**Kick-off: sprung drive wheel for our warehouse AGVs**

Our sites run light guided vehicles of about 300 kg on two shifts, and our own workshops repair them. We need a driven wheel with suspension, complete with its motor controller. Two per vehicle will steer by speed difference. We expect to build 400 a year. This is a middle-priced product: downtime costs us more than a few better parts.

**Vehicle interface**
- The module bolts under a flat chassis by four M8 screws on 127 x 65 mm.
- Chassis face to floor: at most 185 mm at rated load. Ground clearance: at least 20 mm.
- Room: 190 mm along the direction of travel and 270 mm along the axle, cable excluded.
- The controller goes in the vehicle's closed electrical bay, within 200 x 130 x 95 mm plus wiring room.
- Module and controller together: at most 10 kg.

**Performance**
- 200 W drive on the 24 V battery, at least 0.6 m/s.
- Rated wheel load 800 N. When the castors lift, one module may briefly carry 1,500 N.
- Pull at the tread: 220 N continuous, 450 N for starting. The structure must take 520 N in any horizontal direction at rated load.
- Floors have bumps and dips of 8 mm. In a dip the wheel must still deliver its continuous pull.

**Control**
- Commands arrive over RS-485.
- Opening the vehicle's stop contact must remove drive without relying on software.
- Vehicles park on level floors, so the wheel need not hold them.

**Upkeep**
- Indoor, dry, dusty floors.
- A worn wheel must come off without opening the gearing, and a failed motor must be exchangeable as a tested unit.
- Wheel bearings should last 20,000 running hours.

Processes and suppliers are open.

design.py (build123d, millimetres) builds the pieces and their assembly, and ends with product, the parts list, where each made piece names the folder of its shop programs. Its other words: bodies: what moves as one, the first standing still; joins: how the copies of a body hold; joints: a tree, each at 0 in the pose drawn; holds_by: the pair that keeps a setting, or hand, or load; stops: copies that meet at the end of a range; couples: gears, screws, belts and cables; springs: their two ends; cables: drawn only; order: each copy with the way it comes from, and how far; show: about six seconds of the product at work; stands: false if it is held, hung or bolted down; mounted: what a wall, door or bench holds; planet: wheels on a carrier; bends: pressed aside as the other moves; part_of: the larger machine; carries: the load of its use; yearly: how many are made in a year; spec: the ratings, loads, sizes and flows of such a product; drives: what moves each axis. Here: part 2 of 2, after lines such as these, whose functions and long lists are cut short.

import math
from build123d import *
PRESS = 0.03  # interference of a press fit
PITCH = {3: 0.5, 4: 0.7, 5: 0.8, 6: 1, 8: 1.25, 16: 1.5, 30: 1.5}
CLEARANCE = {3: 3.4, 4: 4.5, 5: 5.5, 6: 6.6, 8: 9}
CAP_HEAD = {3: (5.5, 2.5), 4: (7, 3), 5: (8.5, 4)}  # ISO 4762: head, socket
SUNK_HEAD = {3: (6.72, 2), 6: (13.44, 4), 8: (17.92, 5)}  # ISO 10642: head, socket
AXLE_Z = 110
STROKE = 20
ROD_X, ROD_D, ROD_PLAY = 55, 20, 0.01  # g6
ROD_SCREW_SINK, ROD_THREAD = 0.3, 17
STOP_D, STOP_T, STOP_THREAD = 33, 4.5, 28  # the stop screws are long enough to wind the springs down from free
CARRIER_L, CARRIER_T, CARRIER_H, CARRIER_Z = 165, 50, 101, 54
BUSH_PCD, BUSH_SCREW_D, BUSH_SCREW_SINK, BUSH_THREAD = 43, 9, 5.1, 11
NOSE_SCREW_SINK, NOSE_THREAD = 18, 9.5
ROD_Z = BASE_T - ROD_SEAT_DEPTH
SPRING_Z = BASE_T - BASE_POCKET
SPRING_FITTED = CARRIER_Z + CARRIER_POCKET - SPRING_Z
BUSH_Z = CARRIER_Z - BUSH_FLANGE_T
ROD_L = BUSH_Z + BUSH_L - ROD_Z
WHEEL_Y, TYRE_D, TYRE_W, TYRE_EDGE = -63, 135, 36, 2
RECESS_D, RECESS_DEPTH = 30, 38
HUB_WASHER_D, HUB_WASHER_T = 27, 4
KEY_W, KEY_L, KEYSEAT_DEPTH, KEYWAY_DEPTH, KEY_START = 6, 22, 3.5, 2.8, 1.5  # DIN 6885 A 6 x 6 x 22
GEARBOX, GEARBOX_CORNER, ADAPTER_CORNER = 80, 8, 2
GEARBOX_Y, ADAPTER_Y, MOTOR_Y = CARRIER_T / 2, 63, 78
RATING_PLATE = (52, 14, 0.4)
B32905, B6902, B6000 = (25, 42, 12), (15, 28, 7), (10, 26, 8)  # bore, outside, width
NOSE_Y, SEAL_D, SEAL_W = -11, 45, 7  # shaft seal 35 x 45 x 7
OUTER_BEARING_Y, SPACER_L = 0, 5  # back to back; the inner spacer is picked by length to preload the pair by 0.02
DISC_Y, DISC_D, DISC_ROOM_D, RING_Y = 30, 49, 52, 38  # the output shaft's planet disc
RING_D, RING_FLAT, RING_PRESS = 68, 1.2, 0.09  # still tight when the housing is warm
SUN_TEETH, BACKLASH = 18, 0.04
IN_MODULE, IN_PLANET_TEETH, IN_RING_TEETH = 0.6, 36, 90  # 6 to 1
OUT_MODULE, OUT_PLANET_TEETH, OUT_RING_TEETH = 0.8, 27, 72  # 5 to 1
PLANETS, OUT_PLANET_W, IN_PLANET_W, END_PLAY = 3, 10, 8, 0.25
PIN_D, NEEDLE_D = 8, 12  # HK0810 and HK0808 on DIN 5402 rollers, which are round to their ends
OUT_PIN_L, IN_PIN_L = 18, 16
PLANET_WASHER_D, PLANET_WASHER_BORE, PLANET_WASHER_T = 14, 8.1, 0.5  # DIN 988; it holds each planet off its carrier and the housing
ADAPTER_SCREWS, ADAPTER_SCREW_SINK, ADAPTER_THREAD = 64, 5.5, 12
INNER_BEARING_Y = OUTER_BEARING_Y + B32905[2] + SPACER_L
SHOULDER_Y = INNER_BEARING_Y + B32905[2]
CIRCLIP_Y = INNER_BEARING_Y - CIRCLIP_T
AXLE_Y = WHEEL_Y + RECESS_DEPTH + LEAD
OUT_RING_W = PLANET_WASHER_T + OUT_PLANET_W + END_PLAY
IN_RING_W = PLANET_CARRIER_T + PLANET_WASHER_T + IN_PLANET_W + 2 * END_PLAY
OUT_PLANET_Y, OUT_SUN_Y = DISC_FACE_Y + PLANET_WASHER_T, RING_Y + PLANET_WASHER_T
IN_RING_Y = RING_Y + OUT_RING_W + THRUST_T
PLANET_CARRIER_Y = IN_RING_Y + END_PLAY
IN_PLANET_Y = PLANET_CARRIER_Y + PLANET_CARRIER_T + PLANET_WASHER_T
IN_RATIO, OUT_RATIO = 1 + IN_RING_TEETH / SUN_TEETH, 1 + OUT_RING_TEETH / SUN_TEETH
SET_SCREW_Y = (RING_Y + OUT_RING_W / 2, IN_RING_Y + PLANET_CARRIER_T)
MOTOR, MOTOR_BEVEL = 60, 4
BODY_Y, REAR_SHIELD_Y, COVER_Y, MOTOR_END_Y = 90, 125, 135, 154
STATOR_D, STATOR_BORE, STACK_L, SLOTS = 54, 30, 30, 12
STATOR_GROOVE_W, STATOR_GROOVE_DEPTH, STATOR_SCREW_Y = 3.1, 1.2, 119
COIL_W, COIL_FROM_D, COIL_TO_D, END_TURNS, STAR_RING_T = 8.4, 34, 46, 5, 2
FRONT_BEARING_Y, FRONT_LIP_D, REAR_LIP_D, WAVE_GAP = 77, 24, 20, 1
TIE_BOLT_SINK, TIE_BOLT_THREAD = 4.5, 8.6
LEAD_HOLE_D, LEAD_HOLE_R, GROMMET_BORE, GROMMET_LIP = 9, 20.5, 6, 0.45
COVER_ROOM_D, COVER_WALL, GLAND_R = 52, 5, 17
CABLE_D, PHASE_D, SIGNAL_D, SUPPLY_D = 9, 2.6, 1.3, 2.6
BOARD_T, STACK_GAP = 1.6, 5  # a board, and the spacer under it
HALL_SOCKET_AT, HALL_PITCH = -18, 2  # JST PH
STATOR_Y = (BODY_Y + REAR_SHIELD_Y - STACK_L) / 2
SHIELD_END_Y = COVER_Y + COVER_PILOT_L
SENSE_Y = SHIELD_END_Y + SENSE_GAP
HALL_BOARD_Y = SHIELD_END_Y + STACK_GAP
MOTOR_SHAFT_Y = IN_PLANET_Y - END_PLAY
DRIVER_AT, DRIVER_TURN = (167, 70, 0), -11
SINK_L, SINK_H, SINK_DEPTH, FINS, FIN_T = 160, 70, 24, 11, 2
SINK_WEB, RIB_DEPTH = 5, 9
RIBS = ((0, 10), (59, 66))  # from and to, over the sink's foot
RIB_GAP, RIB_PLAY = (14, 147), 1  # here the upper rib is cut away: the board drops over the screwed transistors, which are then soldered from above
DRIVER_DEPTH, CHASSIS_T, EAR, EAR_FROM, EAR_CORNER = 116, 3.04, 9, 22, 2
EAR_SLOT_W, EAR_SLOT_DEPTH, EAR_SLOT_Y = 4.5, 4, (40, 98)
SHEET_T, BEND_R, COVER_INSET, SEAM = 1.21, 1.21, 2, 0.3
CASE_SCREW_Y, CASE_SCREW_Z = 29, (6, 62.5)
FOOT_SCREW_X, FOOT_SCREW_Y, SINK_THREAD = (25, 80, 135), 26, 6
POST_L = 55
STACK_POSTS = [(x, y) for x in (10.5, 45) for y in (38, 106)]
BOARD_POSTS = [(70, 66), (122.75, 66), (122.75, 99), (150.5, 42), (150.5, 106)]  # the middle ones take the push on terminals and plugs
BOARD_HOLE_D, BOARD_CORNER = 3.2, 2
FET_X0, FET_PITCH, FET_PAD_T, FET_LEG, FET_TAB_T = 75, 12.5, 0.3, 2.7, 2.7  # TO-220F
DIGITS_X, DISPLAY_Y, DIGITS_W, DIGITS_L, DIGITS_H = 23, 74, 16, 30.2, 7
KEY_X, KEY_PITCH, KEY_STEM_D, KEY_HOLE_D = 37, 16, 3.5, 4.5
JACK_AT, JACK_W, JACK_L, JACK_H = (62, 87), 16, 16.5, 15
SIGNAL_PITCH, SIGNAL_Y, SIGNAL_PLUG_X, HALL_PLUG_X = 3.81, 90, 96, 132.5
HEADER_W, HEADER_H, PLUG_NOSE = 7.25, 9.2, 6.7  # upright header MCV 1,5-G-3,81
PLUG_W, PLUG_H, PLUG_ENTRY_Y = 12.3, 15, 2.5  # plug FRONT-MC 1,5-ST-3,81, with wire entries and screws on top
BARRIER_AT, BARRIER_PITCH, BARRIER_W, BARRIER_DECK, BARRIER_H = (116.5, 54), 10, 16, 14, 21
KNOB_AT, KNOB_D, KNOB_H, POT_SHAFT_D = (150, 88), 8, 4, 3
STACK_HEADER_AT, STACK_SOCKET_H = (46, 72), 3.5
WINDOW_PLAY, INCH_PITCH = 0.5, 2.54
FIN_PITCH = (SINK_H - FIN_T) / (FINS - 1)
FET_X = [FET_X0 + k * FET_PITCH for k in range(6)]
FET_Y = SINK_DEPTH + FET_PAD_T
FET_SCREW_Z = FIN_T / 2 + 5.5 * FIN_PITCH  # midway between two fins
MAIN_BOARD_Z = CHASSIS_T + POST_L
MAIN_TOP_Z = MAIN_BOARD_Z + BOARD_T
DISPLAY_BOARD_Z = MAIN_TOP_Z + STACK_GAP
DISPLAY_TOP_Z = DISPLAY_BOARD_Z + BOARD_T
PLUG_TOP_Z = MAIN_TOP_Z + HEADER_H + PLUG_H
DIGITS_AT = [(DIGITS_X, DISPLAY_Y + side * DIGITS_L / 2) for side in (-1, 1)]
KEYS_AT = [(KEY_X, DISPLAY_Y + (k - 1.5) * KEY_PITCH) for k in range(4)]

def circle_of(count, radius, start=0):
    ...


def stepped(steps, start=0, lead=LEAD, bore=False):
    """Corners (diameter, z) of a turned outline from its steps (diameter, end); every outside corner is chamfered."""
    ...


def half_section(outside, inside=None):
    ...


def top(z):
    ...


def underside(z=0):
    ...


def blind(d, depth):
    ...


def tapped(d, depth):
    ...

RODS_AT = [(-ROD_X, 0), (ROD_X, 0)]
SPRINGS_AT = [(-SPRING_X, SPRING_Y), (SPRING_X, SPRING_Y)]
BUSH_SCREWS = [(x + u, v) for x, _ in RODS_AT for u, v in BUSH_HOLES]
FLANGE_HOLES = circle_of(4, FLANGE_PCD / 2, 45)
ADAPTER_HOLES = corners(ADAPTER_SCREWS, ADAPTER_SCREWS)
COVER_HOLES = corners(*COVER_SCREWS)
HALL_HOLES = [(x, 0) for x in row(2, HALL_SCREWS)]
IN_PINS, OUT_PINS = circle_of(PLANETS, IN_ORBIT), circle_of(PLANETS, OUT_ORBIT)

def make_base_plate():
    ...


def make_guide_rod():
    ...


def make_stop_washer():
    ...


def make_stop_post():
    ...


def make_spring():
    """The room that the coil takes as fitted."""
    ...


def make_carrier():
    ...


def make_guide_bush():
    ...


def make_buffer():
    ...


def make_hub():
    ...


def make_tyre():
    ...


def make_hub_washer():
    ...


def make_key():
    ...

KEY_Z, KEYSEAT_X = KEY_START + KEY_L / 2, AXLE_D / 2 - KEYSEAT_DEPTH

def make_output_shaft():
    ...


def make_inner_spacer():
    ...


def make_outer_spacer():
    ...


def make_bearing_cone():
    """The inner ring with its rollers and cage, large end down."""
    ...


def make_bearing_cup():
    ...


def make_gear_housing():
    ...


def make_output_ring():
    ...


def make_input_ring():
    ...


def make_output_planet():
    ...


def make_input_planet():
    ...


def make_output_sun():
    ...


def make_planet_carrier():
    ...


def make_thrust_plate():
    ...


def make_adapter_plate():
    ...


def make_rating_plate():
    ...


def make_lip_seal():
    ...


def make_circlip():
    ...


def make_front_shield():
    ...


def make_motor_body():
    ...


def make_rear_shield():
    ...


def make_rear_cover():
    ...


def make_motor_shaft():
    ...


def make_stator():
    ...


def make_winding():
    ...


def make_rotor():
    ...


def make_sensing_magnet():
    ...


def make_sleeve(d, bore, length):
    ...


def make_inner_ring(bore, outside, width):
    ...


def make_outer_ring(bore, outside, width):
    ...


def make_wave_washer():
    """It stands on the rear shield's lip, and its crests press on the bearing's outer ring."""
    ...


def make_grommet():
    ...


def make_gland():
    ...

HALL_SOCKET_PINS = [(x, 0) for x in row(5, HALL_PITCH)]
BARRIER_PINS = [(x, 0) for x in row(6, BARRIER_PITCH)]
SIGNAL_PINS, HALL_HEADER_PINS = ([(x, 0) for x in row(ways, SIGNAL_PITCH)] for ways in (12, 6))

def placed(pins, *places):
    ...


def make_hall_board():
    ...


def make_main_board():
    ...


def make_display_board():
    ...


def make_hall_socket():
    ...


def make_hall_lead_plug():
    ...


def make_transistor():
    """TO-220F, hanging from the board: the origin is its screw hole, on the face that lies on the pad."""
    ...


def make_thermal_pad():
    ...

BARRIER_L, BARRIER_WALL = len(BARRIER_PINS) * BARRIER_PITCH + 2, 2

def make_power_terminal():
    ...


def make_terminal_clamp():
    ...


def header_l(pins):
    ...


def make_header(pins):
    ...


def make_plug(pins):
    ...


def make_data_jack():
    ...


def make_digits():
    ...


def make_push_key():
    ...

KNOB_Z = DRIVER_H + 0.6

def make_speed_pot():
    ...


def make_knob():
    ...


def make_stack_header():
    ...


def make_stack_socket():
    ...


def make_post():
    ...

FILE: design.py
# ================================================================ driver case
def sink_profile():
    """(y, z) corners of the extrusion: fins to the front, two screw ribs behind the web."""
    root, points = SINK_DEPTH - SINK_WEB, [(SINK_DEPTH + RIB_DEPTH, RIBS[0][0]), (SINK_DEPTH + RIB_DEPTH, RIBS[0][1]), (SINK_DEPTH, RIBS[0][1])]
    points += [(SINK_DEPTH, RIBS[1][0]), (SINK_DEPTH + RIB_DEPTH, RIBS[1][0]), (SINK_DEPTH + RIB_DEPTH, RIBS[1][1]), (SINK_DEPTH, RIBS[1][1]), (SINK_DEPTH, SINK_H)]
    for k in reversed(range(FINS)):
        z = k * FIN_PITCH
        points += [(root, z + FIN_T)] * (k < FINS - 1) + [(0.4, z + FIN_T), (0, z + FIN_T - 0.4), (0, z + 0.4), (0.4, z)] + [(root, z)] * (k > 0)
    return points


RIB_END = COVER_INSET + SHEET_T


def make_heat_sink():
    with BuildPart() as sink:
        with BuildSketch(Plane.YZ):
            Polygon(*sink_profile(), align=None)
        extrude(amount=SINK_L, dir=(1, 0, 0))
        with Locations((0, SINK_DEPTH, 0), (SINK_L, SINK_DEPTH, 0)):
            Box(2 * RIB_END, RIB_DEPTH, SINK_H, align=(Align.CENTER, Align.MIN, Align.MIN), mode=Mode.SUBTRACT)
        with Locations((RIB_GAP[0], SINK_DEPTH, RIBS[1][0])):
            Box(RIB_GAP[1] - RIB_GAP[0], RIB_DEPTH, RIBS[1][1] - RIBS[1][0], align=Align.MIN, mode=Mode.SUBTRACT)
        with Locations(*[Plane(origin=(x, CASE_SCREW_Y, z), z_dir=(way, 0, 0)) for x, way in ((RIB_END, -1), (SINK_L - RIB_END, 1)) for z in CASE_SCREW_Z]):
            tapped(3, SINK_THREAD)
        with Locations(*[Plane(origin=(x, FOOT_SCREW_Y, 0), z_dir=(0, 0, -1)) for x in FOOT_SCREW_X]):
            tapped(3, SINK_THREAD)
        with Locations(*[Plane(origin=(x, SINK_DEPTH, FET_SCREW_Z), z_dir=(0, 1, 0)) for x in FET_X]):
            blind(3, SINK_WEB)
    return sink.part


CHASSIS_HOLES = [(x, FOOT_SCREW_Y) for x in FOOT_SCREW_X] + STACK_POSTS + BOARD_POSTS
COUNTERSINK_D = SUNK_HEAD[3][0]


def make_driver_chassis():
    with BuildPart() as chassis:
        with BuildSketch() as outline:
            Polygon((0, 0), (SINK_L, 0), (SINK_L + EAR, EAR_FROM), (SINK_L + EAR, DRIVER_DEPTH), (-EAR, DRIVER_DEPTH), (-EAR, EAR_FROM), align=None)
            fillet(outline.vertices().group_by(Axis.Y)[-1], EAR_CORNER)
            with Locations(*[(x, y) for x in (-EAR, SINK_L + EAR) for y in EAR_SLOT_Y]):
                SlotCenterToCenter(2 * EAR_SLOT_DEPTH, EAR_SLOT_W, mode=Mode.SUBTRACT)
        extrude(amount=CHASSIS_T)
        with Locations(underside()), Locations(*[(x, -y) for x, y in CHASSIS_HOLES]):
            CounterSinkHole(CLEARANCE[3] / 2, COUNTERSINK_D / 2, counter_sink_angle=90)
    return chassis.part


COVER_X0, COVER_X1, COVER_FRONT = COVER_INSET, SINK_L - COVER_INSET, SINK_DEPTH + SEAM
BEND_OUT, COVER_FOOT = BEND_R + SHEET_T, 0.1  # the wall ends just clear of the chassis
SIGNAL_WINDOW = (SIGNAL_PLUG_X - header_l(SIGNAL_PINS) / 2, HALL_PLUG_X + header_l(HALL_HEADER_PINS) / 2)
WINDOWS = [(x, y, width + 2 * WINDOW_PLAY, height + 2 * WINDOW_PLAY) for x, y, width, height in (
    (DIGITS_X, DISPLAY_Y, DIGITS_W, 2 * DIGITS_L), (*JACK_AT, JACK_W, JACK_L), (*BARRIER_AT, BARRIER_L, BARRIER_W),
    (sum(SIGNAL_WINDOW) / 2, SIGNAL_Y, SIGNAL_WINDOW[1] - SIGNAL_WINDOW[0], PLUG_W))]


def bend_section(plane, edge, way):
    """A bend and the wall that hangs from it; edge is the wall's outside, and way points out of the case."""
    with BuildSketch(plane) as wall:
        with Locations((edge - way * BEND_OUT, SINK_H - BEND_OUT)):
            Circle(BEND_OUT)
            Circle(BEND_R, mode=Mode.SUBTRACT)
            Rectangle(BEND_OUT, BEND_OUT, align=(Align.MIN if way > 0 else Align.MAX, Align.MIN), mode=Mode.INTERSECT)
        with Locations((edge - way * SHEET_T / 2, COVER_FOOT)):
            Rectangle(SHEET_T, SINK_H - BEND_OUT - COVER_FOOT, align=(Align.CENTER, Align.MIN))
    return wall.sketch


def make_driver_cover():
    top_l, top_w = COVER_X1 - COVER_X0 - 2 * BEND_OUT, DRIVER_DEPTH - BEND_OUT - COVER_FRONT
    with BuildPart() as cover:
        with BuildSketch(top(SINK_H)):
            with Locations((COVER_X0 + BEND_OUT, COVER_FRONT)):
                Rectangle(top_l, top_w, align=(Align.MIN, Align.MIN))
            for x, y, width, height in WINDOWS:
                with Locations((x, y)):
                    RectangleRounded(width, height, WINDOW_PLAY, mode=Mode.SUBTRACT)
            with Locations(*KEYS_AT, KNOB_AT):
                Circle(KEY_HOLE_D / 2, mode=Mode.SUBTRACT)
        extrude(amount=-SHEET_T)
        for edge, way in ((COVER_X0, -1), (COVER_X1, 1)):
            extrude(bend_section(Plane.XZ.offset(-COVER_FRONT), edge, way), top_w, dir=(0, 1, 0))
        extrude(bend_section(Plane.YZ.offset(COVER_X0 + BEND_OUT), DRIVER_DEPTH, 1), top_l, dir=(1, 0, 0))
        with Locations(*[Plane(origin=(0, CASE_SCREW_Y, z), z_dir=(1, 0, 0)) for z in CASE_SCREW_Z]):
            Hole(CLEARANCE[3] / 2)
    return cover.part


# ================================================================ fasteners
def screw(head, d, length, socket, socket_depth):
    """head: (diameter, z) corners from the shank upward; socket: across flats, or None for a cross recess."""
    tip = min(0.12 * d, 0.8)
    with BuildPart() as body:
        revolve(half_section([(d - 2 * tip, -length), (d, tip - length), *head]), Axis.Z)
        with BuildSketch(top(head[-1][1])):
            if socket:
                RegularPolygon(socket / 2, 6, major_radius=False)
            else:
                Rectangle(d, 0.7)
                Rectangle(0.7, d)
        extrude(amount=-socket_depth, mode=Mode.SUBTRACT)
    return body.part


def make_cap_screw(d, length):
    head, socket = CAP_HEAD[d]
    return screw([(d, 0), (head, 0), (head, 0.9 * d), (head - 0.2 * d, d)], d, length, socket, 0.55 * d)


def make_button_screw():
    return screw([(6, 0), (10.5, 0), (10.5, 0.5), (9.5, 1.3), (7.6, 2.5), (5, 3.3)], 6, 16, 4, 2.1)


def make_pan_screw(length):
    return screw([(3, 0), (5.6, 0), (5.6, 1.1), (4.8, 1.9), (3.2, 2.4)], 3, length, None, 1.4)


def make_countersunk_screw(d, length):
    head, socket = SUNK_HEAD[d]
    return screw([(d, (d - head) / 2), (head, 0)], d, length, socket, 0.43 * d)


def make_set_screw(d, length):
    return screw([(d, 0)], d, length, d / 2, 0.39 * length)


def make_pin(length):
    with BuildPart() as pin:
        revolve(half_section(stepped([(PIN_D, length)], lead=0.4)), Axis.Z)
    return pin.part


# ================================================================ places
DRIVER = Location(DRIVER_AT, (0, 0, DRIVER_TURN))
FLIP = Rotation(180, 0, 0)


def axle(y, at=(0, 0), turn=0):
    """A place on the wheel's axis at station y; the piece's z points to the motor and its y down."""
    return Location((0, y, AXLE_Z), (-90, 0, 0)) * Location((*at, 0), (0, 0, turn))


def driver(x=0, y=0, z=0):
    return DRIVER * Location((x, y, z))


def point(place):
    return [round(v, 3) for v in place.position]


PLANET_TURNS = [k * 360 / PLANETS for k in range(PLANETS)]
ROTOR_TURN = 180 / SUN_TEETH

if __name__ == "__main__":
    rod, stop_washer, spring, bush, buffer = make_guide_rod(), make_stop_washer(), make_spring(), make_guide_bush(), make_buffer()
    stop_post, planet_washer = make_stop_post(), make_sleeve(PLANET_WASHER_D, PLANET_WASHER_BORE, PLANET_WASHER_T)
    output_planet, input_planet, thrust_plate = make_output_planet(), make_input_planet(), make_thrust_plate()
    output_needles, input_needles = (make_sleeve(NEEDLE_D, PIN_D + PRESS, width) for width in (OUT_PLANET_W, IN_PLANET_W))
    output_pin, input_pin, set_screw = make_pin(OUT_PIN_L), make_pin(IN_PIN_L), make_set_screw(5, 6)
    cone, cup = make_bearing_cone(), make_bearing_cup()
    wheel_bearings = (axle(OUTER_BEARING_Y), axle(SHOULDER_Y) * FLIP)
    m5x12, m5x20, m5x40, m4x60, m3x25 = (make_cap_screw(*size) for size in ((5, 12), (5, 20), (5, 40), (4, 60), (3, 25)))
    m8x20, m6x30, countersunk = (make_countersunk_screw(*size) for size in ((8, 20), (6, 30), (3, 8)))
    m3x6, m3x8, m3x12, m3x16 = (make_pan_screw(length) for length in (6, 8, 12, 16))
    post, transistor, clamp = make_post(), make_transistor(), make_terminal_clamp()
    spacer, digits, push_key = make_sleeve(6, BOARD_HOLE_D, STACK_GAP), make_digits(), make_push_key()
    assembly = Compound(children=[
        Location() * make_base_plate(),  # Base plate-1
        *[Location((*at, ROD_Z)) * rod for at in RODS_AT],  # Guide rod
        *[Location((*at, ROD_SCREW_SINK)) * FLIP * m8x20 for at in RODS_AT],  # Rod screw
        *[Location((*at, ROD_Z + ROD_L)) * stop_washer for at in RODS_AT],  # Stop washer
        *[Location((*at, ROD_Z + ROD_L + STOP_T)) * m6x30 for at in RODS_AT],  # Stop screw
        *[Location((*at, SPRING_Z)) * stop_post for at in SPRINGS_AT],  # Stop post
        *[Location((*at, SPRING_Z)) * spring for at in SPRINGS_AT],  # Spring
        Location((0, 0, CARRIER_Z)) * make_carrier(),  # Carrier-1
        *[Location((*at, BUSH_Z)) * bush for at in RODS_AT],  # Guide bush
        *[Location((*at, BUSH_Z + BUSH_SCREW_SINK)) * FLIP * m5x12 for at in BUSH_SCREWS],  # Bush screw
        *[Location((*at, BUSH_Z)) * buffer for at in RODS_AT],  # Buffer
        *[axle(NOSE_SCREW_SINK - CARRIER_T / 2, at) * FLIP * m5x40 for at in FLANGE_HOLES],  # Reducer screw
        axle(WHEEL_Y) * make_hub(),  # Hub-1
        axle(WHEEL_Y) * make_tyre(),  # Tyre-1
        axle(WHEEL_Y + RECESS_DEPTH - HUB_WASHER_T) * make_hub_washer(),  # Hub washer-1
        axle(WHEEL_Y + RECESS_DEPTH - HUB_WASHER_T) * FLIP * make_button_screw(),  # Hub screw-1
        axle(AXLE_Y + KEY_Z, (KEYSEAT_X, 0)) * make_key(),  # Hub key-1
        axle(GEARBOX_Y) * make_gear_housing(),  # Gear housing-1
        Location((0, GEARBOX_Y + 4 + RATING_PLATE[1] / 2, AXLE_Z + GEARBOX / 2)) * make_rating_plate(),  # Rating plate-1
        axle(NOSE_Y) * make_lip_seal(),  # Lip seal-1
        axle(AXLE_Y) * make_output_shaft(),  # Output shaft-1
        *[place * cone for place in wheel_bearings],  # Wheel bearing inner
        *[place * cup for place in wheel_bearings],  # Wheel bearing outer
        axle(INNER_BEARING_Y - SPACER_L) * make_inner_spacer(),  # Inner spacer-1
        axle(INNER_BEARING_Y - SPACER_L) * make_outer_spacer(),  # Outer spacer-1
        axle(CIRCLIP_Y) * make_circlip(),  # Circlip-1
        axle(RING_Y) * make_output_ring(),  # Output ring-1
        axle(IN_RING_Y) * make_input_ring(),  # Input ring-1
        *[axle(y, (0, RING_D / 2 - RING_FLAT + 6)) * Rotation(-90, 0, 0) * set_screw for y in SET_SCREW_Y],  # Ring screw
        *[axle(y) * thrust_plate for y in (RING_Y + OUT_RING_W, IN_RING_Y + IN_RING_W)],  # Thrust plate
        *[axle(OUT_PLANET_Y + OUT_PLANET_W - OUT_PIN_L, at) * output_pin for at in OUT_PINS],  # Output pin
        *[axle(y - PLANET_WASHER_T, at) * planet_washer for y, pins in ((OUT_PLANET_Y, OUT_PINS), (IN_PLANET_Y, IN_PINS)) for at in pins],  # Planet washer
        *[axle(OUT_PLANET_Y, at, turn) * output_planet for at, turn in zip(OUT_PINS, PLANET_TURNS)],  # Output planet
        *[axle(OUT_PLANET_Y, at) * output_needles for at in OUT_PINS],  # Needle bearing
        axle(OUT_SUN_Y) * make_output_sun(),  # Output sun-1
        axle(PLANET_CARRIER_Y) * make_planet_carrier(),  # Planet carrier-1
        *[axle(PLANET_CARRIER_Y, at) * input_pin for at in IN_PINS],  # Input pin
        *[axle(IN_PLANET_Y, at, turn) * input_planet for at, turn in zip(IN_PINS, PLANET_TURNS)],  # Input planet
        *[axle(IN_PLANET_Y, at) * input_needles for at in IN_PINS],  # Short needle bearing
        axle(ADAPTER_Y) * make_adapter_plate(),  # Adapter plate-1
        *[axle(MOTOR_Y - ADAPTER_SCREW_SINK, at) * m5x20 for at in ADAPTER_HOLES],  # Adapter screw
        axle(MOTOR_Y) * make_front_shield(),  # Front shield-1
        axle(BODY_Y) * make_motor_body(),  # Motor body-1
        axle(REAR_SHIELD_Y) * make_rear_shield(),  # Rear shield-1
        *[axle(COVER_Y - TIE_BOLT_SINK, at) * m4x60 for at in FLANGE_HOLES],  # Tie bolt
        axle(STATOR_SCREW_Y, (0, MOTOR / 2)) * Rotation(-90, 0, 0) * make_set_screw(3, 4),  # Stator screw-1
        axle(STATOR_Y) * make_stator(),  # Stator-1
        axle(STATOR_Y) * make_winding(),  # Stator winding-1
        axle(MOTOR_SHAFT_Y, turn=ROTOR_TURN) * make_motor_shaft(),  # Motor shaft-1
        axle(STATOR_Y, turn=ROTOR_TURN) * make_rotor(),  # Rotor-1
        axle(FRONT_BEARING_Y) * make_inner_ring(*B6902),  # Front bearing inner-1
        axle(FRONT_BEARING_Y) * make_outer_ring(*B6902),  # Front bearing outer-1
        axle(REAR_SHIELD_Y) * make_inner_ring(*B6000),  # Rear bearing inner-1
        axle(REAR_SHIELD_Y) * make_outer_ring(*B6000),  # Rear bearing outer-1
        axle(REAR_SHIELD_Y + B6000[2] + WAVE_GAP) * make_wave_washer(),  # Wave washer-1
        axle(SHIELD_END_Y, (0, LEAD_HOLE_R)) * make_grommet(),  # Grommet-1
        axle(SENSE_Y, turn=ROTOR_TURN) * make_sensing_magnet(),  # Sensing magnet-1
        *[axle(SHIELD_END_Y, at) * spacer for at in HALL_HOLES],  # Board spacer
        axle(HALL_BOARD_Y) * make_hall_board(),  # Hall board-1
        *[axle(HALL_BOARD_Y + BOARD_T, at) * m3x12 for at in HALL_HOLES],  # Hall screw
        axle(HALL_BOARD_Y + BOARD_T, (0, HALL_SOCKET_AT)) * make_hall_socket(),  # Hall socket-1
        axle(HALL_BOARD_Y + BOARD_T, (0, HALL_SOCKET_AT)) * make_hall_lead_plug(),  # Hall lead plug-1
        axle(COVER_Y) * make_rear_cover(),  # Rear cover-1
        *[axle(MOTOR_END_Y, at) * m3x25 for at in COVER_HOLES],  # Rear cover screw
        axle(MOTOR_END_Y, (0, GLAND_R)) * make_gland(),  # Cable gland-1
        driver() * make_driver_chassis(),  # Driver chassis-1
        driver(z=CHASSIS_T) * make_heat_sink(),  # Heat sink-1
        driver(z=CHASSIS_T) * make_driver_cover(),  # Driver cover-1
        *[driver(*at) * FLIP * countersunk for at in CHASSIS_HOLES],  # Chassis screw
        *[driver(x, CASE_SCREW_Y, CHASSIS_T + z) * Rotation(0, tilt, 0) * m3x6 for x, tilt in ((COVER_X0, -90), (COVER_X1, 90)) for z in CASE_SCREW_Z],  # Case screw
        *[driver(*at, CHASSIS_T) * post for at in STACK_POSTS + BOARD_POSTS],  # Board post
        driver(z=MAIN_BOARD_Z) * make_main_board(),  # Main board-1
        *[driver(*at, MAIN_TOP_Z) * m3x8 for at in BOARD_POSTS],  # Board screw
        driver(sum(FET_X) / len(FET_X), SINK_DEPTH, CHASSIS_T + FET_SCREW_Z) * make_thermal_pad(),  # Thermal pad-1
        *[driver(x, FET_Y, CHASSIS_T + FET_SCREW_Z) * transistor for x in FET_X],  # Transistor
        *[driver(x, FET_Y + FET_TAB_T, CHASSIS_T + FET_SCREW_Z) * Rotation(-90, 0, 0) * m3x8 for x in FET_X],  # Transistor screw
        driver(*BARRIER_AT, MAIN_TOP_Z) * make_power_terminal(),  # Power terminal-1
        *[driver(*at, MAIN_TOP_Z + BARRIER_DECK) * clamp for at in placed(BARRIER_PINS, BARRIER_AT)],  # Terminal clamp
        driver(SIGNAL_PLUG_X, SIGNAL_Y, MAIN_TOP_Z) * make_header(SIGNAL_PINS),  # Signal header-1
        driver(SIGNAL_PLUG_X, SIGNAL_Y, MAIN_TOP_Z + HEADER_H) * make_plug(SIGNAL_PINS),  # Signal plug-1
        driver(HALL_PLUG_X, SIGNAL_Y, MAIN_TOP_Z) * make_header(HALL_HEADER_PINS),  # Hall header-1
        driver(HALL_PLUG_X, SIGNAL_Y, MAIN_TOP_Z + HEADER_H) * make_plug(HALL_HEADER_PINS),  # Hall plug-1
        driver(*JACK_AT, MAIN_TOP_Z) * make_data_jack(),  # Data jack-1
        driver(*KNOB_AT, MAIN_TOP_Z) * make_speed_pot(),  # Speed pot-1
        driver(*KNOB_AT, KNOB_Z) * make_knob(),  # Speed knob-1
        driver(*STACK_HEADER_AT, MAIN_TOP_Z) * make_stack_header(),  # Stack header-1
        driver(*STACK_HEADER_AT, DISPLAY_BOARD_Z) * FLIP * make_stack_socket(),  # Stack socket-1
        *[driver(*at, MAIN_TOP_Z) * spacer for at in STACK_POSTS],  # Board spacer
        driver(z=DISPLAY_BOARD_Z) * make_display_board(),  # Display board-1
        *[driver(*at, DISPLAY_TOP_Z) * m3x16 for at in STACK_POSTS],  # Stack screw
        *[driver(*at, DISPLAY_TOP_Z) * digits for at in DIGITS_AT],  # Display
        *[driver(*at, DISPLAY_TOP_Z) * push_key for at in KEYS_AT],  # Push key
    ])


# ================================================================ the product
def copies(name, count, first=1):
    return [f"{name}-{k}" for k in range(first, first + count)]


def made(name, material, finish, **more):
    return {name: {"folder": name.lower().replace(" ", "_"), "material": material, "finish": finish, **more}}


def bought(name, what, finish=None, material=None, grams=None, **more):
    given = {"bought": what, "finish": finish, "material": material, "grams": grams, **more}
    return {name: {key: value for key, value in given.items() if value is not None}}


def put(names, way=None, travel=None, **more):
    return {"put": [names] if isinstance(names, str) else names, **({"from": way, "travel": travel} if way else {}), **more}


def group(name, *steps):
    return {"group": name, "steps": list(steps)}


def lead(d, finish, points, bodies=("frame",)):
    """A cable through these points; the first ones lie on the bodies named, the rest on the last of them."""
    at = [Vector(*p) for p in points]
    ways = [(b - a).normalized() for a, b in zip(at, at[1:])]
    ways = [ways[0], *[(a + b).normalized() for a, b in zip(ways, ways[1:])], ways[-1]]
    return {"d": d, "finish": finish, "through": [[bodies[min(k, len(bodies) - 1)], list(p), [round(v, 3) for v in way]] for k, (p, way) in enumerate(zip(points, ways))]}


def in_motor(y, across, down):
    return point(axle(y, (across, down)))


def to_terminal(k, end=3.7):
    """The last two points of a lead that enters barrier terminal k from the front."""
    x, y = placed(BARRIER_PINS, BARRIER_AT)[k]
    return [point(driver(x, y - back, MAIN_TOP_Z + BARRIER_DECK + 2)) for back in (12, end)]


def to_hall_plug(k, rise):
    """The last points of a lead that arches over into way k of the Hall plug."""
    x, y, z = HALL_PLUG_X + HALL_HEADER_PINS[k][0], SIGNAL_Y + PLUG_ENTRY_Y, PLUG_TOP_Z
    return [point(driver(x + 12, y + 20, z + rise)), point(driver(x + 1, y + 7, z + rise)), point(driver(x, y, z + 5)), point(driver(x, y, z))]


SILVER, BLACK_STEEL, STEEL = "aluminium", "blackened steel", "steel"
AL, C45, CRMO, GEAR_STEEL, FREE_STEEL = "aluminium 6061-T6", "steel C45", "alloy steel 42CrMo4", "case-hardening steel 16MnCr5", "free-cutting steel 11SMnPb30"
SHAFT_STEEL = "hardened shaft steel"
MOTOR_KIT = "frameless brushless motor 54 x 30, 24 V 200 W 9.6 A 3000 rpm 0.64 N m"
WHEEL_BEARING = "tapered roller bearing 32905, 25 x 42 x 12"
BARRIER = "barrier terminal strip 6 x 10 mm, 30 A"
PLANET_BEARINGS = (("Output planet", "Needle bearing"), ("Input planet", "Short needle bearing"))
GREEN, BLACK = "#8fdc96 plastic", "black plastic"
Z, Y = [0, 0, 1], [0, 1, 0]
BELOW, FRONT = [0, 0, -1], [0, -1, 0]
DRIVER_X, DRIVER_Y = point(Rotation(0, 0, DRIVER_TURN) * Pos(X=1)), point(Rotation(0, 0, DRIVER_TURN) * Pos(Y=1))
JACKET_START = MOTOR_END_Y + 4
PHASES = ("yellow", "green", "black")
HALL_CORES = ("yellow", "red", "green", "black", "blue")
FIRST_SLEEVE, SECOND_SLEEVE = [(277, -52, 6), (316, -49, 6)], [(375, 10, 20), (365, 33, 36)]
PHASE_WAYS = (
    [(304, -50, 8), (318, -49, 8), (341, -53, 6), (364, -58, 5), (390, -52, 5), (420, -27, 6), (439, 15, 12), (433, 60, 25), (405, 72, 43), (365, 44, 58), (329, 25, 72), (303, 38, 78)],
    [(304, -52, 5), (318, -52, 5), (348, -59, 2), (373, -70, 2), (397, -54, 2), (413, -26, 10), (414, 1, 20), (388, 23, 39), (357, 17, 52), (331, 17, 66), (309, 32, 78)],
    [(304, -49, 4), (318, -54, 2), (342, -64, 2), (362, -79, 2), (382, -86, 2), (404, -68, 2), (414, -28, 2), (402, 5, 4), (378, 22, 12), (354, 26, 34), (328, 24, 58), (314, 32, 77)],
)
BEHIND_DRIVER = [*SECOND_SLEEVE, (356, 56, 46), (346, 95, 56), (351, 138, 74)]
spread = lambda points, across: [(x + across * SIGNAL_D, y, z) for x, y, z in points]
HALL_WAYS = (
    [(343, -56, 9), (368, -42, 10), (384, -20, 12), *spread(BEHIND_DRIVER, 0.5)],
    [(343, -53, 10), (362, -47, 11), (376, -23, 14), *spread(BEHIND_DRIVER, -0.5)],
    [(341, -58, 7), (361, -51, 8), (372, -27, 10), *spread(BEHIND_DRIVER, -1.5)],
    [(343, -57, 5), (377, -45, 6), (397, -7, 10), (387, 25, 24), (388, 49, 38), (376, 69, 54), (354, 84, 68), (341, 108, 83)],
    [(343, -55, 7), (376, -42, 8), (387, -15, 12), *spread(BEHIND_DRIVER, 1.5)],
)
HALL_RISE = (16, 22, 11, 14, 27)


def hall_lead(k):
    return [(304, -51 + k * SIGNAL_D / 2, 7), (318, -50 + k * SIGNAL_D / 2, 7), *HALL_WAYS[k], *to_hall_plug(k + 1, HALL_RISE[k])]

def stop_link():
    x = SIGNAL_PLUG_X + SIGNAL_PINS[-1][0] - SIGNAL_PITCH / 2
    half = [(SIGNAL_PITCH / 2, 0, 0), (3, 2, 8), (4.5, 6, 15)]
    return [point(driver(x + u, SIGNAL_Y + PLUG_ENTRY_Y + v, PLUG_TOP_Z + w)) for u, v, w in (*half, (0, 9, 20), *[(-u, v, w) for u, v, w in half[::-1]])]


product = {
    "name": "Sprung AGV drive wheel, 200 W, with driver",
    "yearly": 400,
    "part_of": "automated guided vehicle",
    "stands": False,
    "mounted": ["Base plate-1", "Driver chassis-1"],
    "pieces": {
        **made("Base plate", AL, SILVER), **made("Carrier", AL, SILVER), **made("Stop post", FREE_STEEL, BLACK_STEEL),
        **made("Guide rod", SHAFT_STEEL, BLACK_STEEL), **made("Stop washer", FREE_STEEL, "zinc steel"), **made("Spring", "spring steel", BLACK_STEEL),
        **made("Hub", C45, BLACK_STEEL), **made("Hub washer", FREE_STEEL, BLACK_STEEL),
        **made("Tyre", "rubber", "#f2f000 plastic"),  # polyurethane rubber
        **made("Gear housing", AL, "#2c4478 paint"), **made("Adapter plate", AL, SILVER),
        **made("Output shaft", CRMO, STEEL), **made("Inner spacer", FREE_STEEL, STEEL), **made("Outer spacer", FREE_STEEL, STEEL),
        **made("Output ring", CRMO, STEEL), **made("Input ring", CRMO, STEEL), **made("Thrust plate", "spring steel", STEEL),
        **made("Output planet", GEAR_STEEL, STEEL), **made("Input planet", GEAR_STEEL, STEEL),
        **made("Output sun", GEAR_STEEL, STEEL), **made("Planet carrier", CRMO, STEEL), **made("Motor shaft", CRMO, STEEL),
        **made("Front shield", AL, SILVER), **made("Motor body", AL, "#2f4858 paint"), **made("Rear shield", AL, SILVER), **made("Rear cover", AL, SILVER),
        **made("Hall board", "FR4", "green"), **made("Main board", "FR4", "green"), **made("Display board", "FR4", "green"),
        **made("Heat sink", "aluminium 6063-T6", "#1c1c1e paint"), **made("Driver chassis", "aluminium 5052-H32", "#1c1c1e paint"),
        **made("Driver cover", "steel DC01", "#2e2d31 paint"),
        **bought("Guide bush", "flanged plain linear bushing, LMK20L pattern, 20 x 32 x 80, graphite-bronze liners, sealed", STEEL, STEEL, 350),
        **bought("Buffer", "cellular polyurethane buffer 20.5 x 32 x 9, 650 kg/m3", "#e2e41c plastic", "foam", 3),
        **bought("Hub key", "parallel key DIN 6885 A 6 x 6 x 22", STEEL, STEEL, 6),
        **bought("Rating plate", "self-adhesive aluminium rating plate 52 x 14", "white paint", "aluminium", 1),
        **bought("Lip seal", "radial shaft seal 35 x 45 x 7 NBR", "black rubber", "rubber NBR", 7),
        **bought("Circlip", "internal circlip DIN 472 42 x 1.75", BLACK_STEEL, "spring steel", 5, flexible=True),
        **bought("Wheel bearing inner", WHEEL_BEARING, STEEL, STEEL, 42), **bought("Wheel bearing outer", WHEEL_BEARING, STEEL, STEEL, 22),
        # the motor's bearings are sealed on both sides (2RS), which keeps the reducer's grease out
        **bought("Front bearing inner", "BEARING 6902"), **bought("Front bearing outer", "BEARING 6902"),
        **bought("Rear bearing inner", "BEARING 6000"), **bought("Rear bearing outer", "BEARING 6000"),
        **bought("Wave washer", "bearing preload wave washer 21 x 25.6 x 0.3, three waves, 2.4 high when free", STEEL, "spring steel", 0.4, flexible=True),
        **bought("Needle bearing", "drawn cup needle bearing HK0810", STEEL, STEEL, 3),
        **bought("Short needle bearing", "drawn cup needle bearing HK0808", STEEL, STEEL, 2.5),
        **bought("Output pin", "hardened cylindrical roller DIN 5402 8 x 18", STEEL, STEEL, 7),
        **bought("Input pin", "hardened cylindrical roller DIN 5402 8 x 16", STEEL, STEEL, 6),
        **bought("Planet washer", "hardened shim washer DIN 988 8 x 14 x 0.5", STEEL, "spring steel", 0.4),
        **bought("Stator", MOTOR_KIT, "grey steel", STEEL, 230), **bought("Stator winding", MOTOR_KIT, "copper", "copper", 140),
        **bought("Rotor", MOTOR_KIT, "nickel", STEEL, 110),
        **bought("Sensing magnet", "ferrite ring magnet 20 x 8 x 2, eight poles, D-bore", "dark grey plastic", "ferrite", 2.6),
        **bought("Grommet", "rubber grommet, bore 6, for a 9 hole in a wall of 5.5", "black rubber", "rubber", 0.4),
        **bought("Cable gland", "GLAND M16", BLACK),
        **bought("Hall socket", "JST PH socket, 5 ways, side entry", "white plastic", "PA6", 0.4),
        **bought("Hall lead plug", "JST PH plug, 5 ways", "white plastic", "PA6", 0.3),
        **bought("Board spacer", "spacer sleeve 3.2 x 6 x 5", "brass", "brass", 0.8),
        **bought("Board post", "hexagon spacer M3 x 55, tapped at both ends", "brass", "brass", 11, threads=[
            {"male": False, "d": 3, "pitch": PITCH[3], "from": [0, 0, z], "to": [0, 0, z + way * 10]} for z, way in ((0, 1), (POST_L, -1))]),
        **bought("Transistor", "power MOSFET IRFI3205, TO-220F, 55 V 64 A", BLACK, "epoxy", 2),
        **bought("Thermal pad", "insulating thermal pad for six TO-220, 0.3 thick", "grey rubber", "silicone", 1),
        **bought("Power terminal", BARRIER, BLACK, "PBT-GF30 V0", 18), **bought("Terminal clamp", BARRIER, "nickel", "brass", 2),
        **bought("Signal header", "upright terminal header 12 x 3.81 mm, 8 A", GREEN, "PA6 V0", 4),
        **bought("Signal plug", "front-screw terminal plug 12 x 3.81 mm, 8 A", GREEN, "PA6 V0", 16),
        **bought("Hall header", "upright terminal header 6 x 3.81 mm, 8 A", GREEN, "PA6 V0", 2),
        **bought("Hall plug", "front-screw terminal plug 6 x 3.81 mm, 8 A", GREEN, "PA6 V0", 8),
        **bought("Data jack", "shielded RJ45 socket, top entry", "nickel", "brass", 4, inside=BLACK),
        **bought("Speed pot", "trimmer potentiometer 10k with knurled spindle", "blue plastic", "PBT-GF30", 1),
        **bought("Speed knob", "push-on knob 8 mm, for a knurled spindle", "white plastic", "ABS", 0.3),
        **bought("Stack header", "pin header 4 x 2.54 mm, base 1.5 high", BLACK, "PBT-GF30", 0.2),
        **bought("Stack socket", "pin socket 4 x 2.54 mm, 3.5 high", BLACK, "PBT-GF30", 0.2),
        **bought("Display", "LED display, three digits of 10 mm, red", "#b8425c plastic", "epoxy", 4),
        **bought("Push key", "tactile switch 6 x 6 x 9", BLACK, "PA6", 0.4),
        **bought("Rod screw", "ISO10642 M8x20"), **bought("Stop screw", "ISO10642 M6x30", "zinc steel"), **bought("Bush screw", "ISO4762 M5x12"),
        **bought("Stator screw", "ISO4026 M3x4"),
        **bought("Reducer screw", "ISO4762 M5x40"), **bought("Adapter screw", "ISO4762 M5x20"), **bought("Tie bolt", "ISO4762 M4x60"),
        **bought("Hub screw", "ISO7380 M6x16", BLACK_STEEL), **bought("Ring screw", "ISO4026 M5x6"), **bought("Rear cover screw", "ISO4762 M3x25"),
        **bought("Hall screw", "ISO7045 M3x12"), **bought("Chassis screw", "ISO10642 M3x8"), **bought("Case screw", "ISO7045 M3x6", BLACK_STEEL),
        **bought("Board screw", "ISO7045 M3x8"), **bought("Transistor screw", "ISO7045 M3x8"), **bought("Stack screw", "ISO7045 M3x16"),
    },
    "bodies": {
        "frame": ["Base plate-1"],
        "carrier": ["Carrier-1", *copies("Guide bush", 2), *copies("Bush screw", 8), *copies("Buffer", 2), *copies("Reducer screw", 4),
                    "Gear housing-1", "Rating plate-1", "Lip seal-1", *copies("Wheel bearing outer", 2), "Outer spacer-1", "Circlip-1",
                    "Output ring-1", "Input ring-1", *copies("Ring screw", 2), *copies("Thrust plate", 2), "Adapter plate-1", *copies("Adapter screw", 4),
                    "Front shield-1", "Motor body-1", "Rear shield-1", *copies("Tie bolt", 4), "Stator screw-1", "Stator-1", "Stator winding-1",
                    "Front bearing outer-1", "Rear bearing outer-1", "Wave washer-1", "Grommet-1", *copies("Board spacer", 2), "Hall board-1", *copies("Hall screw", 2),
                    "Hall socket-1", "Hall lead plug-1", "Rear cover-1", *copies("Rear cover screw", 4), "Cable gland-1"],
        "wheel": ["Hub-1", "Tyre-1", "Hub washer-1", "Hub screw-1", "Hub key-1", "Output shaft-1", *copies("Wheel bearing inner", 2),
                  "Inner spacer-1", *copies("Output pin", PLANETS), *copies("Planet washer", PLANETS)],
        "planet carrier": ["Planet carrier-1", "Output sun-1", *copies("Input pin", PLANETS), *copies("Planet washer", PLANETS, PLANETS + 1)],
        "rotor": ["Motor shaft-1", "Rotor-1", "Front bearing inner-1", "Rear bearing inner-1", "Sensing magnet-1"],
        **{f"output planet {k}": [f"Output planet-{k}", f"Needle bearing-{k}"] for k in (1, 2, 3)},
        **{f"input planet {k}": [f"Input planet-{k}", f"Short needle bearing-{k}"] for k in (1, 2, 3)},
    },
    "joins": [
        # thread-locker; the other screws of the wheel module get it too
        ["Hub screw-1", "Output shaft-1", "glue"], *[[screw, "Gear housing-1", "glue"] for screw in copies("Ring screw", 2)], ["Stator screw-1", "Motor body-1", "glue"],
        *[[f"{name}-{k}", f"Guide rod-{k}", "glue"] for name in ("Rod screw", "Stop screw") for k in (1, 2)],
        ["Tyre-1", "Hub-1", "overmould"], ["Rating plate-1", "Gear housing-1", "glue"], ["Lip seal-1", "Gear housing-1", "press"],
        *[[f"Buffer-{k}", f"Guide bush-{k}", "glue"] for k in (1, 2)],
        *[[part, "Base plate-1", "press"] for part in (*copies("Guide rod", 2), *copies("Stop post", 2))],
        *[[part, "Output shaft-1", "press"] for part in (*copies("Wheel bearing inner", 2), "Hub-1")],
        *[[cup, "Gear housing-1", "press"] for cup in copies("Wheel bearing outer", 2)],
        ["Output ring-1", "Gear housing-1", "press"], ["Input ring-1", "Gear housing-1", "press"], ["Output sun-1", "Planet carrier-1", "press"],
        *[[pin, "Output shaft-1", "press"] for pin in copies("Output pin", PLANETS)],
        *[[pin, "Planet carrier-1", "press"] for pin in copies("Input pin", PLANETS)],
        *[[f"{needles}-{k}", f"{planet}-{k}", "press"] for planet, needles in PLANET_BEARINGS for k in (1, 2, 3)],
        ["Stator-1", "Motor body-1", "press"],
        ["Rotor-1", "Motor shaft-1", "press"], ["Sensing magnet-1", "Motor shaft-1", "glue"],
        ["Front bearing inner-1", "Motor shaft-1", "press"], ["Rear bearing inner-1", "Motor shaft-1", "press"],
        ["Grommet-1", "Rear shield-1", "snap"], ["Hall socket-1", "Hall board-1", "solder"],
        *[[part, "Main board-1", "solder"] for part in (*copies("Transistor", 6), *copies("Terminal clamp", 6), "Signal header-1", "Hall header-1", "Data jack-1", "Speed pot-1", "Stack header-1")],
        *[[part, "Display board-1", "solder"] for part in (*copies("Display", 2), *copies("Push key", 4), "Stack socket-1")],
        # these are pushed on and pulled off by hand, and held by their contact springs or splines
        ["Signal plug-1", "Signal header-1", "press"], ["Hall plug-1", "Hall header-1", "press"], ["Hall lead plug-1", "Hall socket-1", "press"],
        ["Stack socket-1", "Stack header-1", "press"], ["Speed knob-1", "Speed pot-1", "press"],
    ],
    "joints": [
        {"name": "suspension", "type": "slide", "on": "frame", "moves": "carrier", "at": [ROD_X, 0, CARRIER_Z], "axis": Z, "range": [-STROKE, 0], "holds_by": "load"},
        *[{"name": name, "type": "hinge", "on": "carrier", "moves": name, "at": point(axle(y)), "axis": Y}
          for name, y in (("wheel", INNER_BEARING_Y), ("planet carrier", PLANET_CARRIER_Y), ("rotor", STATOR_Y))],
        *[{"name": f"output planet {k}", "type": "hinge", "on": "wheel", "moves": f"output planet {k}", "at": point(axle(OUT_PLANET_Y, at)), "axis": Y}
          for k, at in enumerate(OUT_PINS, 1)],
        *[{"name": f"input planet {k}", "type": "hinge", "on": "planet carrier", "moves": f"input planet {k}", "at": point(axle(IN_PLANET_Y, at)), "axis": Y}
          for k, at in enumerate(IN_PINS, 1)],
    ],
    # The buffers touch after 16 mm and are squeezed over the last 4; then the carrier lands on the posts
    "stops": [{"joint": "suspension", "at": 0, "between": ["Guide bush-1", "Stop washer-1"]},
              {"joint": "suspension", "at": -STROKE, "between": ["Carrier-1", "Stop post-1"]}],
    "bends": [[buffer, "Base plate-1"] for buffer in copies("Buffer", 2)],
    "couples": [
        *[{"follows": f"output planet {k}", "drive": "wheel", "ratio": -OUT_RING_TEETH / OUT_PLANET_TEETH,
           "between": [f"Output planet-{k}", "Output ring-1"], "planet": True} for k in (1, 2, 3)],
        {"follows": "planet carrier", "drive": "wheel", "ratio": OUT_RATIO, "between": ["Output sun-1", "Output planet-1"], "planet": True},
        *[{"follows": f"input planet {k}", "drive": "planet carrier", "ratio": -IN_RING_TEETH / IN_PLANET_TEETH,
           "between": [f"Input planet-{k}", "Input ring-1"], "planet": True} for k in (1, 2, 3)],
        {"follows": "rotor", "drive": "planet carrier", "ratio": IN_RATIO, "between": ["Motor shaft-1", "Input planet-1"], "planet": True},
    ],
    "springs": [{"copy": f"Spring-{k}", "from": ["frame", [*at, SPRING_Z]], "to": ["carrier", [*at, SPRING_Z + SPRING_FITTED]]} for k, at in enumerate(SPRINGS_AT, 1)],
    # 0.64 N m x 30 x 0.9 at the wheel; twice that at the driver's limit of 20 A; 3000 rpm / 30
    "drives": [{"joint": "wheel", "by": ["Stator-1", "Rotor-1"], "rated": 17.3, "peak": 35, "speed": 600, "brake": False}],
    # Supply rails
    #   24 V from the vehicle's battery (20 to 30 V), 12 A rated, 20 A peak: red and green leads to barrier terminals 1 and 2, then fuse F1 (20 A),
    #     a suppressor diode, 4000 uF and the bridge; above 32.7 V a chopper puts 200 W of braking power into two resistors on the board
    #   12 V, 30 mA, converter U2: the gate drivers, and the stop loop
    #   5 V, 0.2 A, converter U1: Hall board, display board, chopper and speed input; 3.3 V, 60 mA, regulator U3: processor, latch, RS-485, current amplifiers
    # Loads and sensors
    #   motor: MOSFETs Q1 to Q6, barrier terminals 4 to 6, three cores of 1.5 mm2 in the motor cable; a shunt in each leg reads driving and braking current
    #   Hall latches: processor inputs, Hall plug ways 2 to 6, five cores of 0.25 mm2 in the same cable
    #   stop button: the vehicle's contact takes the place of the bench link in signal plug ways 11 and 12. Opening it takes the supply from the high
    #     sides' drivers and drops a latch that blocks their inputs; the low sides brake the wheel. The latch sets again only while RUN is off
    #   there is no holding brake and no fan
    "cables": [
        lead(CABLE_D, "black rubber", [in_motor(JACKET_START, 0, GLAND_R), in_motor(MOTOR_END_Y + 30, 0, GLAND_R), (6, 222, 72), (20, 226, 28), (42, 186, 5),
                                       (58, 135, 5), (69, 83, 5), (83, 36, 5), (98, -21, 5), (137, -63, 5), (185, -81, 5), (225, -75, 5), (266, -55, 5), (282, -52, 6)],
             ("carrier", "carrier", "frame")),
        lead(12, "white plastic", FIRST_SLEEVE),
        lead(8, "white plastic", SECOND_SLEEVE),
        *[lead(3.8, "#35c46a plastic", to_terminal(k, end=5)) for k in (0, 1, 3, 4, 5)],
        *[lead(PHASE_D, f"{colour} plastic", [in_motor(STATOR_Y + STACK_L + END_TURNS + STAR_RING_T, x, LEAD_HOLE_R + v), in_motor(SHIELD_END_Y + 1, x, LEAD_HOLE_R + v),
                                              in_motor(MOTOR_END_Y - 7, x, GLAND_R + 1.2 + v), in_motor(JACKET_START, x, GLAND_R + 1.2 + v)], ("carrier",))
          for colour, (x, v) in zip(PHASES, circle_of(3, 0.6 * PHASE_D, 90))],
        *[lead(SIGNAL_D, f"{colour} plastic", [in_motor(HALL_BOARD_Y + 4, x, HALL_SOCKET_AT + 8), in_motor(HALL_BOARD_Y + 4, x, 0), in_motor(HALL_BOARD_Y + 1, 0.7 * x, 10),
                                               in_motor(MOTOR_END_Y - 8, 0.7 * x, GLAND_R - 1.5), in_motor(JACKET_START, 0.7 * x, GLAND_R - 1.5)], ("carrier",))
          for colour, (x, _) in zip(HALL_CORES, HALL_SOCKET_PINS)],
        *[lead(PHASE_D, f"{colour} plastic", [*way, *to_terminal(k)]) for k, (colour, way) in enumerate(zip(PHASES, PHASE_WAYS), 3)],
        *[lead(SIGNAL_D, f"{colour} plastic", hall_lead(k)) for k, colour in enumerate(HALL_CORES)],
        lead(SIGNAL_D, "yellow plastic", stop_link()),
        # the supply leads' free ends go to the vehicle's battery and main fuse
        lead(SUPPLY_D, "red plastic", [(427, 183, 45), (359, 94, 62), (314, 59, 81), (287, 44, 84), (266, 58, 81), *to_terminal(0)]),
        lead(SUPPLY_D, "#2fa88a plastic", [(429, 181, 43), (382, 100, 54), (359, 61, 63), (322, 38, 82), (294, 44, 87), (277, 62, 80), *to_terminal(1)]),
    ],
    "order": [
        group("output shaft", put("Output shaft-1"), put(copies("Output pin", PLANETS), Y, 20)),
        *[group(f"{planet.lower()} {k}", put(f"{planet}-{k}"), put(f"{needles}-{k}", Y, 12)) for planet, needles in PLANET_BEARINGS for k in (1, 2, 3)],
        group("planet carrier", put("Planet carrier-1"), put("Output sun-1", FRONT, 8), put(copies("Input pin", PLANETS), Y, 10)),
        group("rotor", put("Motor shaft-1"), put("Rotor-1", Y, 50), put(["Front bearing inner-1", "Front bearing outer-1"], FRONT, 30),
              put(["Rear bearing inner-1", "Rear bearing outer-1"], Y, 18)),
        group("stator", put("Motor body-1"), put("Stator screw-1", BELOW, 6), put(["Stator-1", "Stator winding-1"], Y, 45)),
        group("Hall board", put("Hall board-1"), put("Hall socket-1", Y, 6), put("Hall lead plug-1", BELOW, 8)),
        group("rear cover", put("Rear cover-1"), put("Cable gland-1", Y, 10)),
        # With the adapter plate as its flange the motor is a unit of its own: it is run before it meets the reducer, and comes off by four outside screws
        group("motor",
              put("Adapter plate-1"), put("Front shield-1", Y, 6), put("@rotor", Y, 40), put("@stator", Y, 60), put("Wave washer-1", Y, 10), put("Rear shield-1", Y, 20),
              put(copies("Tie bolt", 4), Y, 68), put("Grommet-1", Y, 8), put("Sensing magnet-1", Y, 6), put(copies("Board spacer", 2), Y, 6), put("@Hall board", Y, 8),
              put(copies("Hall screw", 2), Y, 12), put("@rear cover", Y, 16), put(copies("Rear cover screw", 4), Y, 28)),
        group("reducer",
              put("Gear housing-1"), put("Rating plate-1", Z, 5), put("Circlip-1", Y, 52),
              put(["Wheel bearing inner-2", "Wheel bearing outer-2"], Y, 50), put("@output shaft", Y, 92), put(["Inner spacer-1", "Outer spacer-1"], FRONT, 45),
              put(["Wheel bearing inner-1", "Wheel bearing outer-1"], FRONT, 40),
              put("Hub key-1", path=[[KEYSEAT_DEPTH + 1, 0, 0], [0, -30, 0]]), put("Lip seal-1", FRONT, 25),
              put("Output ring-1", Y, 28), put("Ring screw-1", BELOW, 10)),
        group("wheel", put("Hub-1"), put("Tyre-1", FRONT, TYRE_W + 2)),
        # The wheel goes on while the shaft's disc is still open to an anvil; its end screw fixes where the shaft stands before the planets go in
        group("slider",
              put("Carrier-1"), put(copies("Guide bush", 2), BELOW, 76), put(copies("Bush screw", 8), BELOW, 20), put(copies("Buffer", 2), BELOW, 5),
              put("@reducer", Y, 52), put(copies("Reducer screw", 4), FRONT, 60), put("@wheel", FRONT, 28),
              put("Hub washer-1", FRONT, 42), put("Hub screw-1", FRONT, 55), put(copies("Planet washer", PLANETS), Y, 28),
              *[put(f"@output planet {k}", Y, 28) for k in (1, 2, 3)], put("Thrust plate-1", Y, 18),
              put("Input ring-1", Y, 18), put("Ring screw-2", BELOW, 10), put("@planet carrier", Y, 32), put(copies("Planet washer", PLANETS, PLANETS + 1), Y, 14),
              *[put(f"@input planet {k}", Y, 14) for k in (1, 2, 3)],
              put("Thrust plate-2", Y, 5), put("@motor", Y, 14), put(copies("Adapter screw", 4), Y, 105)),
        group("main board", put("Main board-1"), put(["Power terminal-1", *copies("Terminal clamp", 6)], Z, 6),
              put(["Signal header-1", "Hall header-1", "Data jack-1", "Speed pot-1", "Stack header-1"], Z, 6)),
        group("display board", put("Display board-1"), put("Display-1", Z, 6), put("Display-2", Z, 6), put(copies("Push key", 4), Z, 6), put("Stack socket-1", BELOW, 6)),
        group("driver",
              put("Heat sink-1"), put("Thermal pad-1", DRIVER_Y, 12), put(copies("Transistor", 6), DRIVER_Y, 12), put(copies("Transistor screw", 6), DRIVER_Y, 16),
              put("Driver chassis-1", BELOW, 5), put(copies("Board post", len(STACK_POSTS + BOARD_POSTS)), Z, 5),
              put(copies("Chassis screw", len(CHASSIS_HOLES)), BELOW, 10),
              put("@main board", Z, 45), put(copies("Board screw", len(BOARD_POSTS)), Z, 25),  # the transistors are soldered now
              put(copies("Board spacer", 4, 3), Z, 20), put("@display board", Z, 20),
              put(copies("Stack screw", 4), Z, 25), put("Driver cover-1", Z, 85),
              put(copies("Case screw", 2), [-v for v in DRIVER_X], 18), put(copies("Case screw", 2, 3), DRIVER_X, 18),
              put(["Signal plug-1", "Hall plug-1", "Speed knob-1"], Z, 15)),
        put("Base plate-1"), put(copies("Guide rod", 2), Z, 18), put(copies("Rod screw", 2), BELOW, 24), put(copies("Stop post", 2), Z, 24), put(copies("Spring", 2), Z, 50),
        put("@slider", Z, 95), put(copies("Stop washer", 2), Z, 45), put(copies("Stop screw", 2), Z, 60), put("@driver", Z, 10),
    ],
    "show": [
        {"move": {"wheel": 90, "suspension": -STROKE / 2}, "seconds": 1},
        {"move": {"wheel": 360}, "seconds": 1.2, "steady": True},
        {"move": {"wheel": 540, "suspension": -STROKE}, "seconds": 0.8, "steady": True},
        {"move": {"wheel": 720, "suspension": -2}, "seconds": 0.8, "steady": True},
        {"move": {"wheel": 810, "suspension": -STROKE / 2}, "seconds": 0.8},
        {"move": {"wheel": 360, "suspension": 0}, "seconds": 1.6},
    ],
    "carries": [{"on": ["Tyre-1"], "newtons": 800}],
    "spec": {
        "grams": 7900,
        "volts": 24, "watts": 200,
        "mates": [["Base plate-1", "M8"], ["Hub-1", "M30x1.5"]],
        "loads": [{"joint": "wheel", "newton_metres": 35}, {"on": "Tyre-1", "newtons": 520, "way": [1, 0, 0], "at": [0, WHEEL_Y + TYRE_W / 2, AXLE_Z + TYRE_D / 2]}],
    },
}
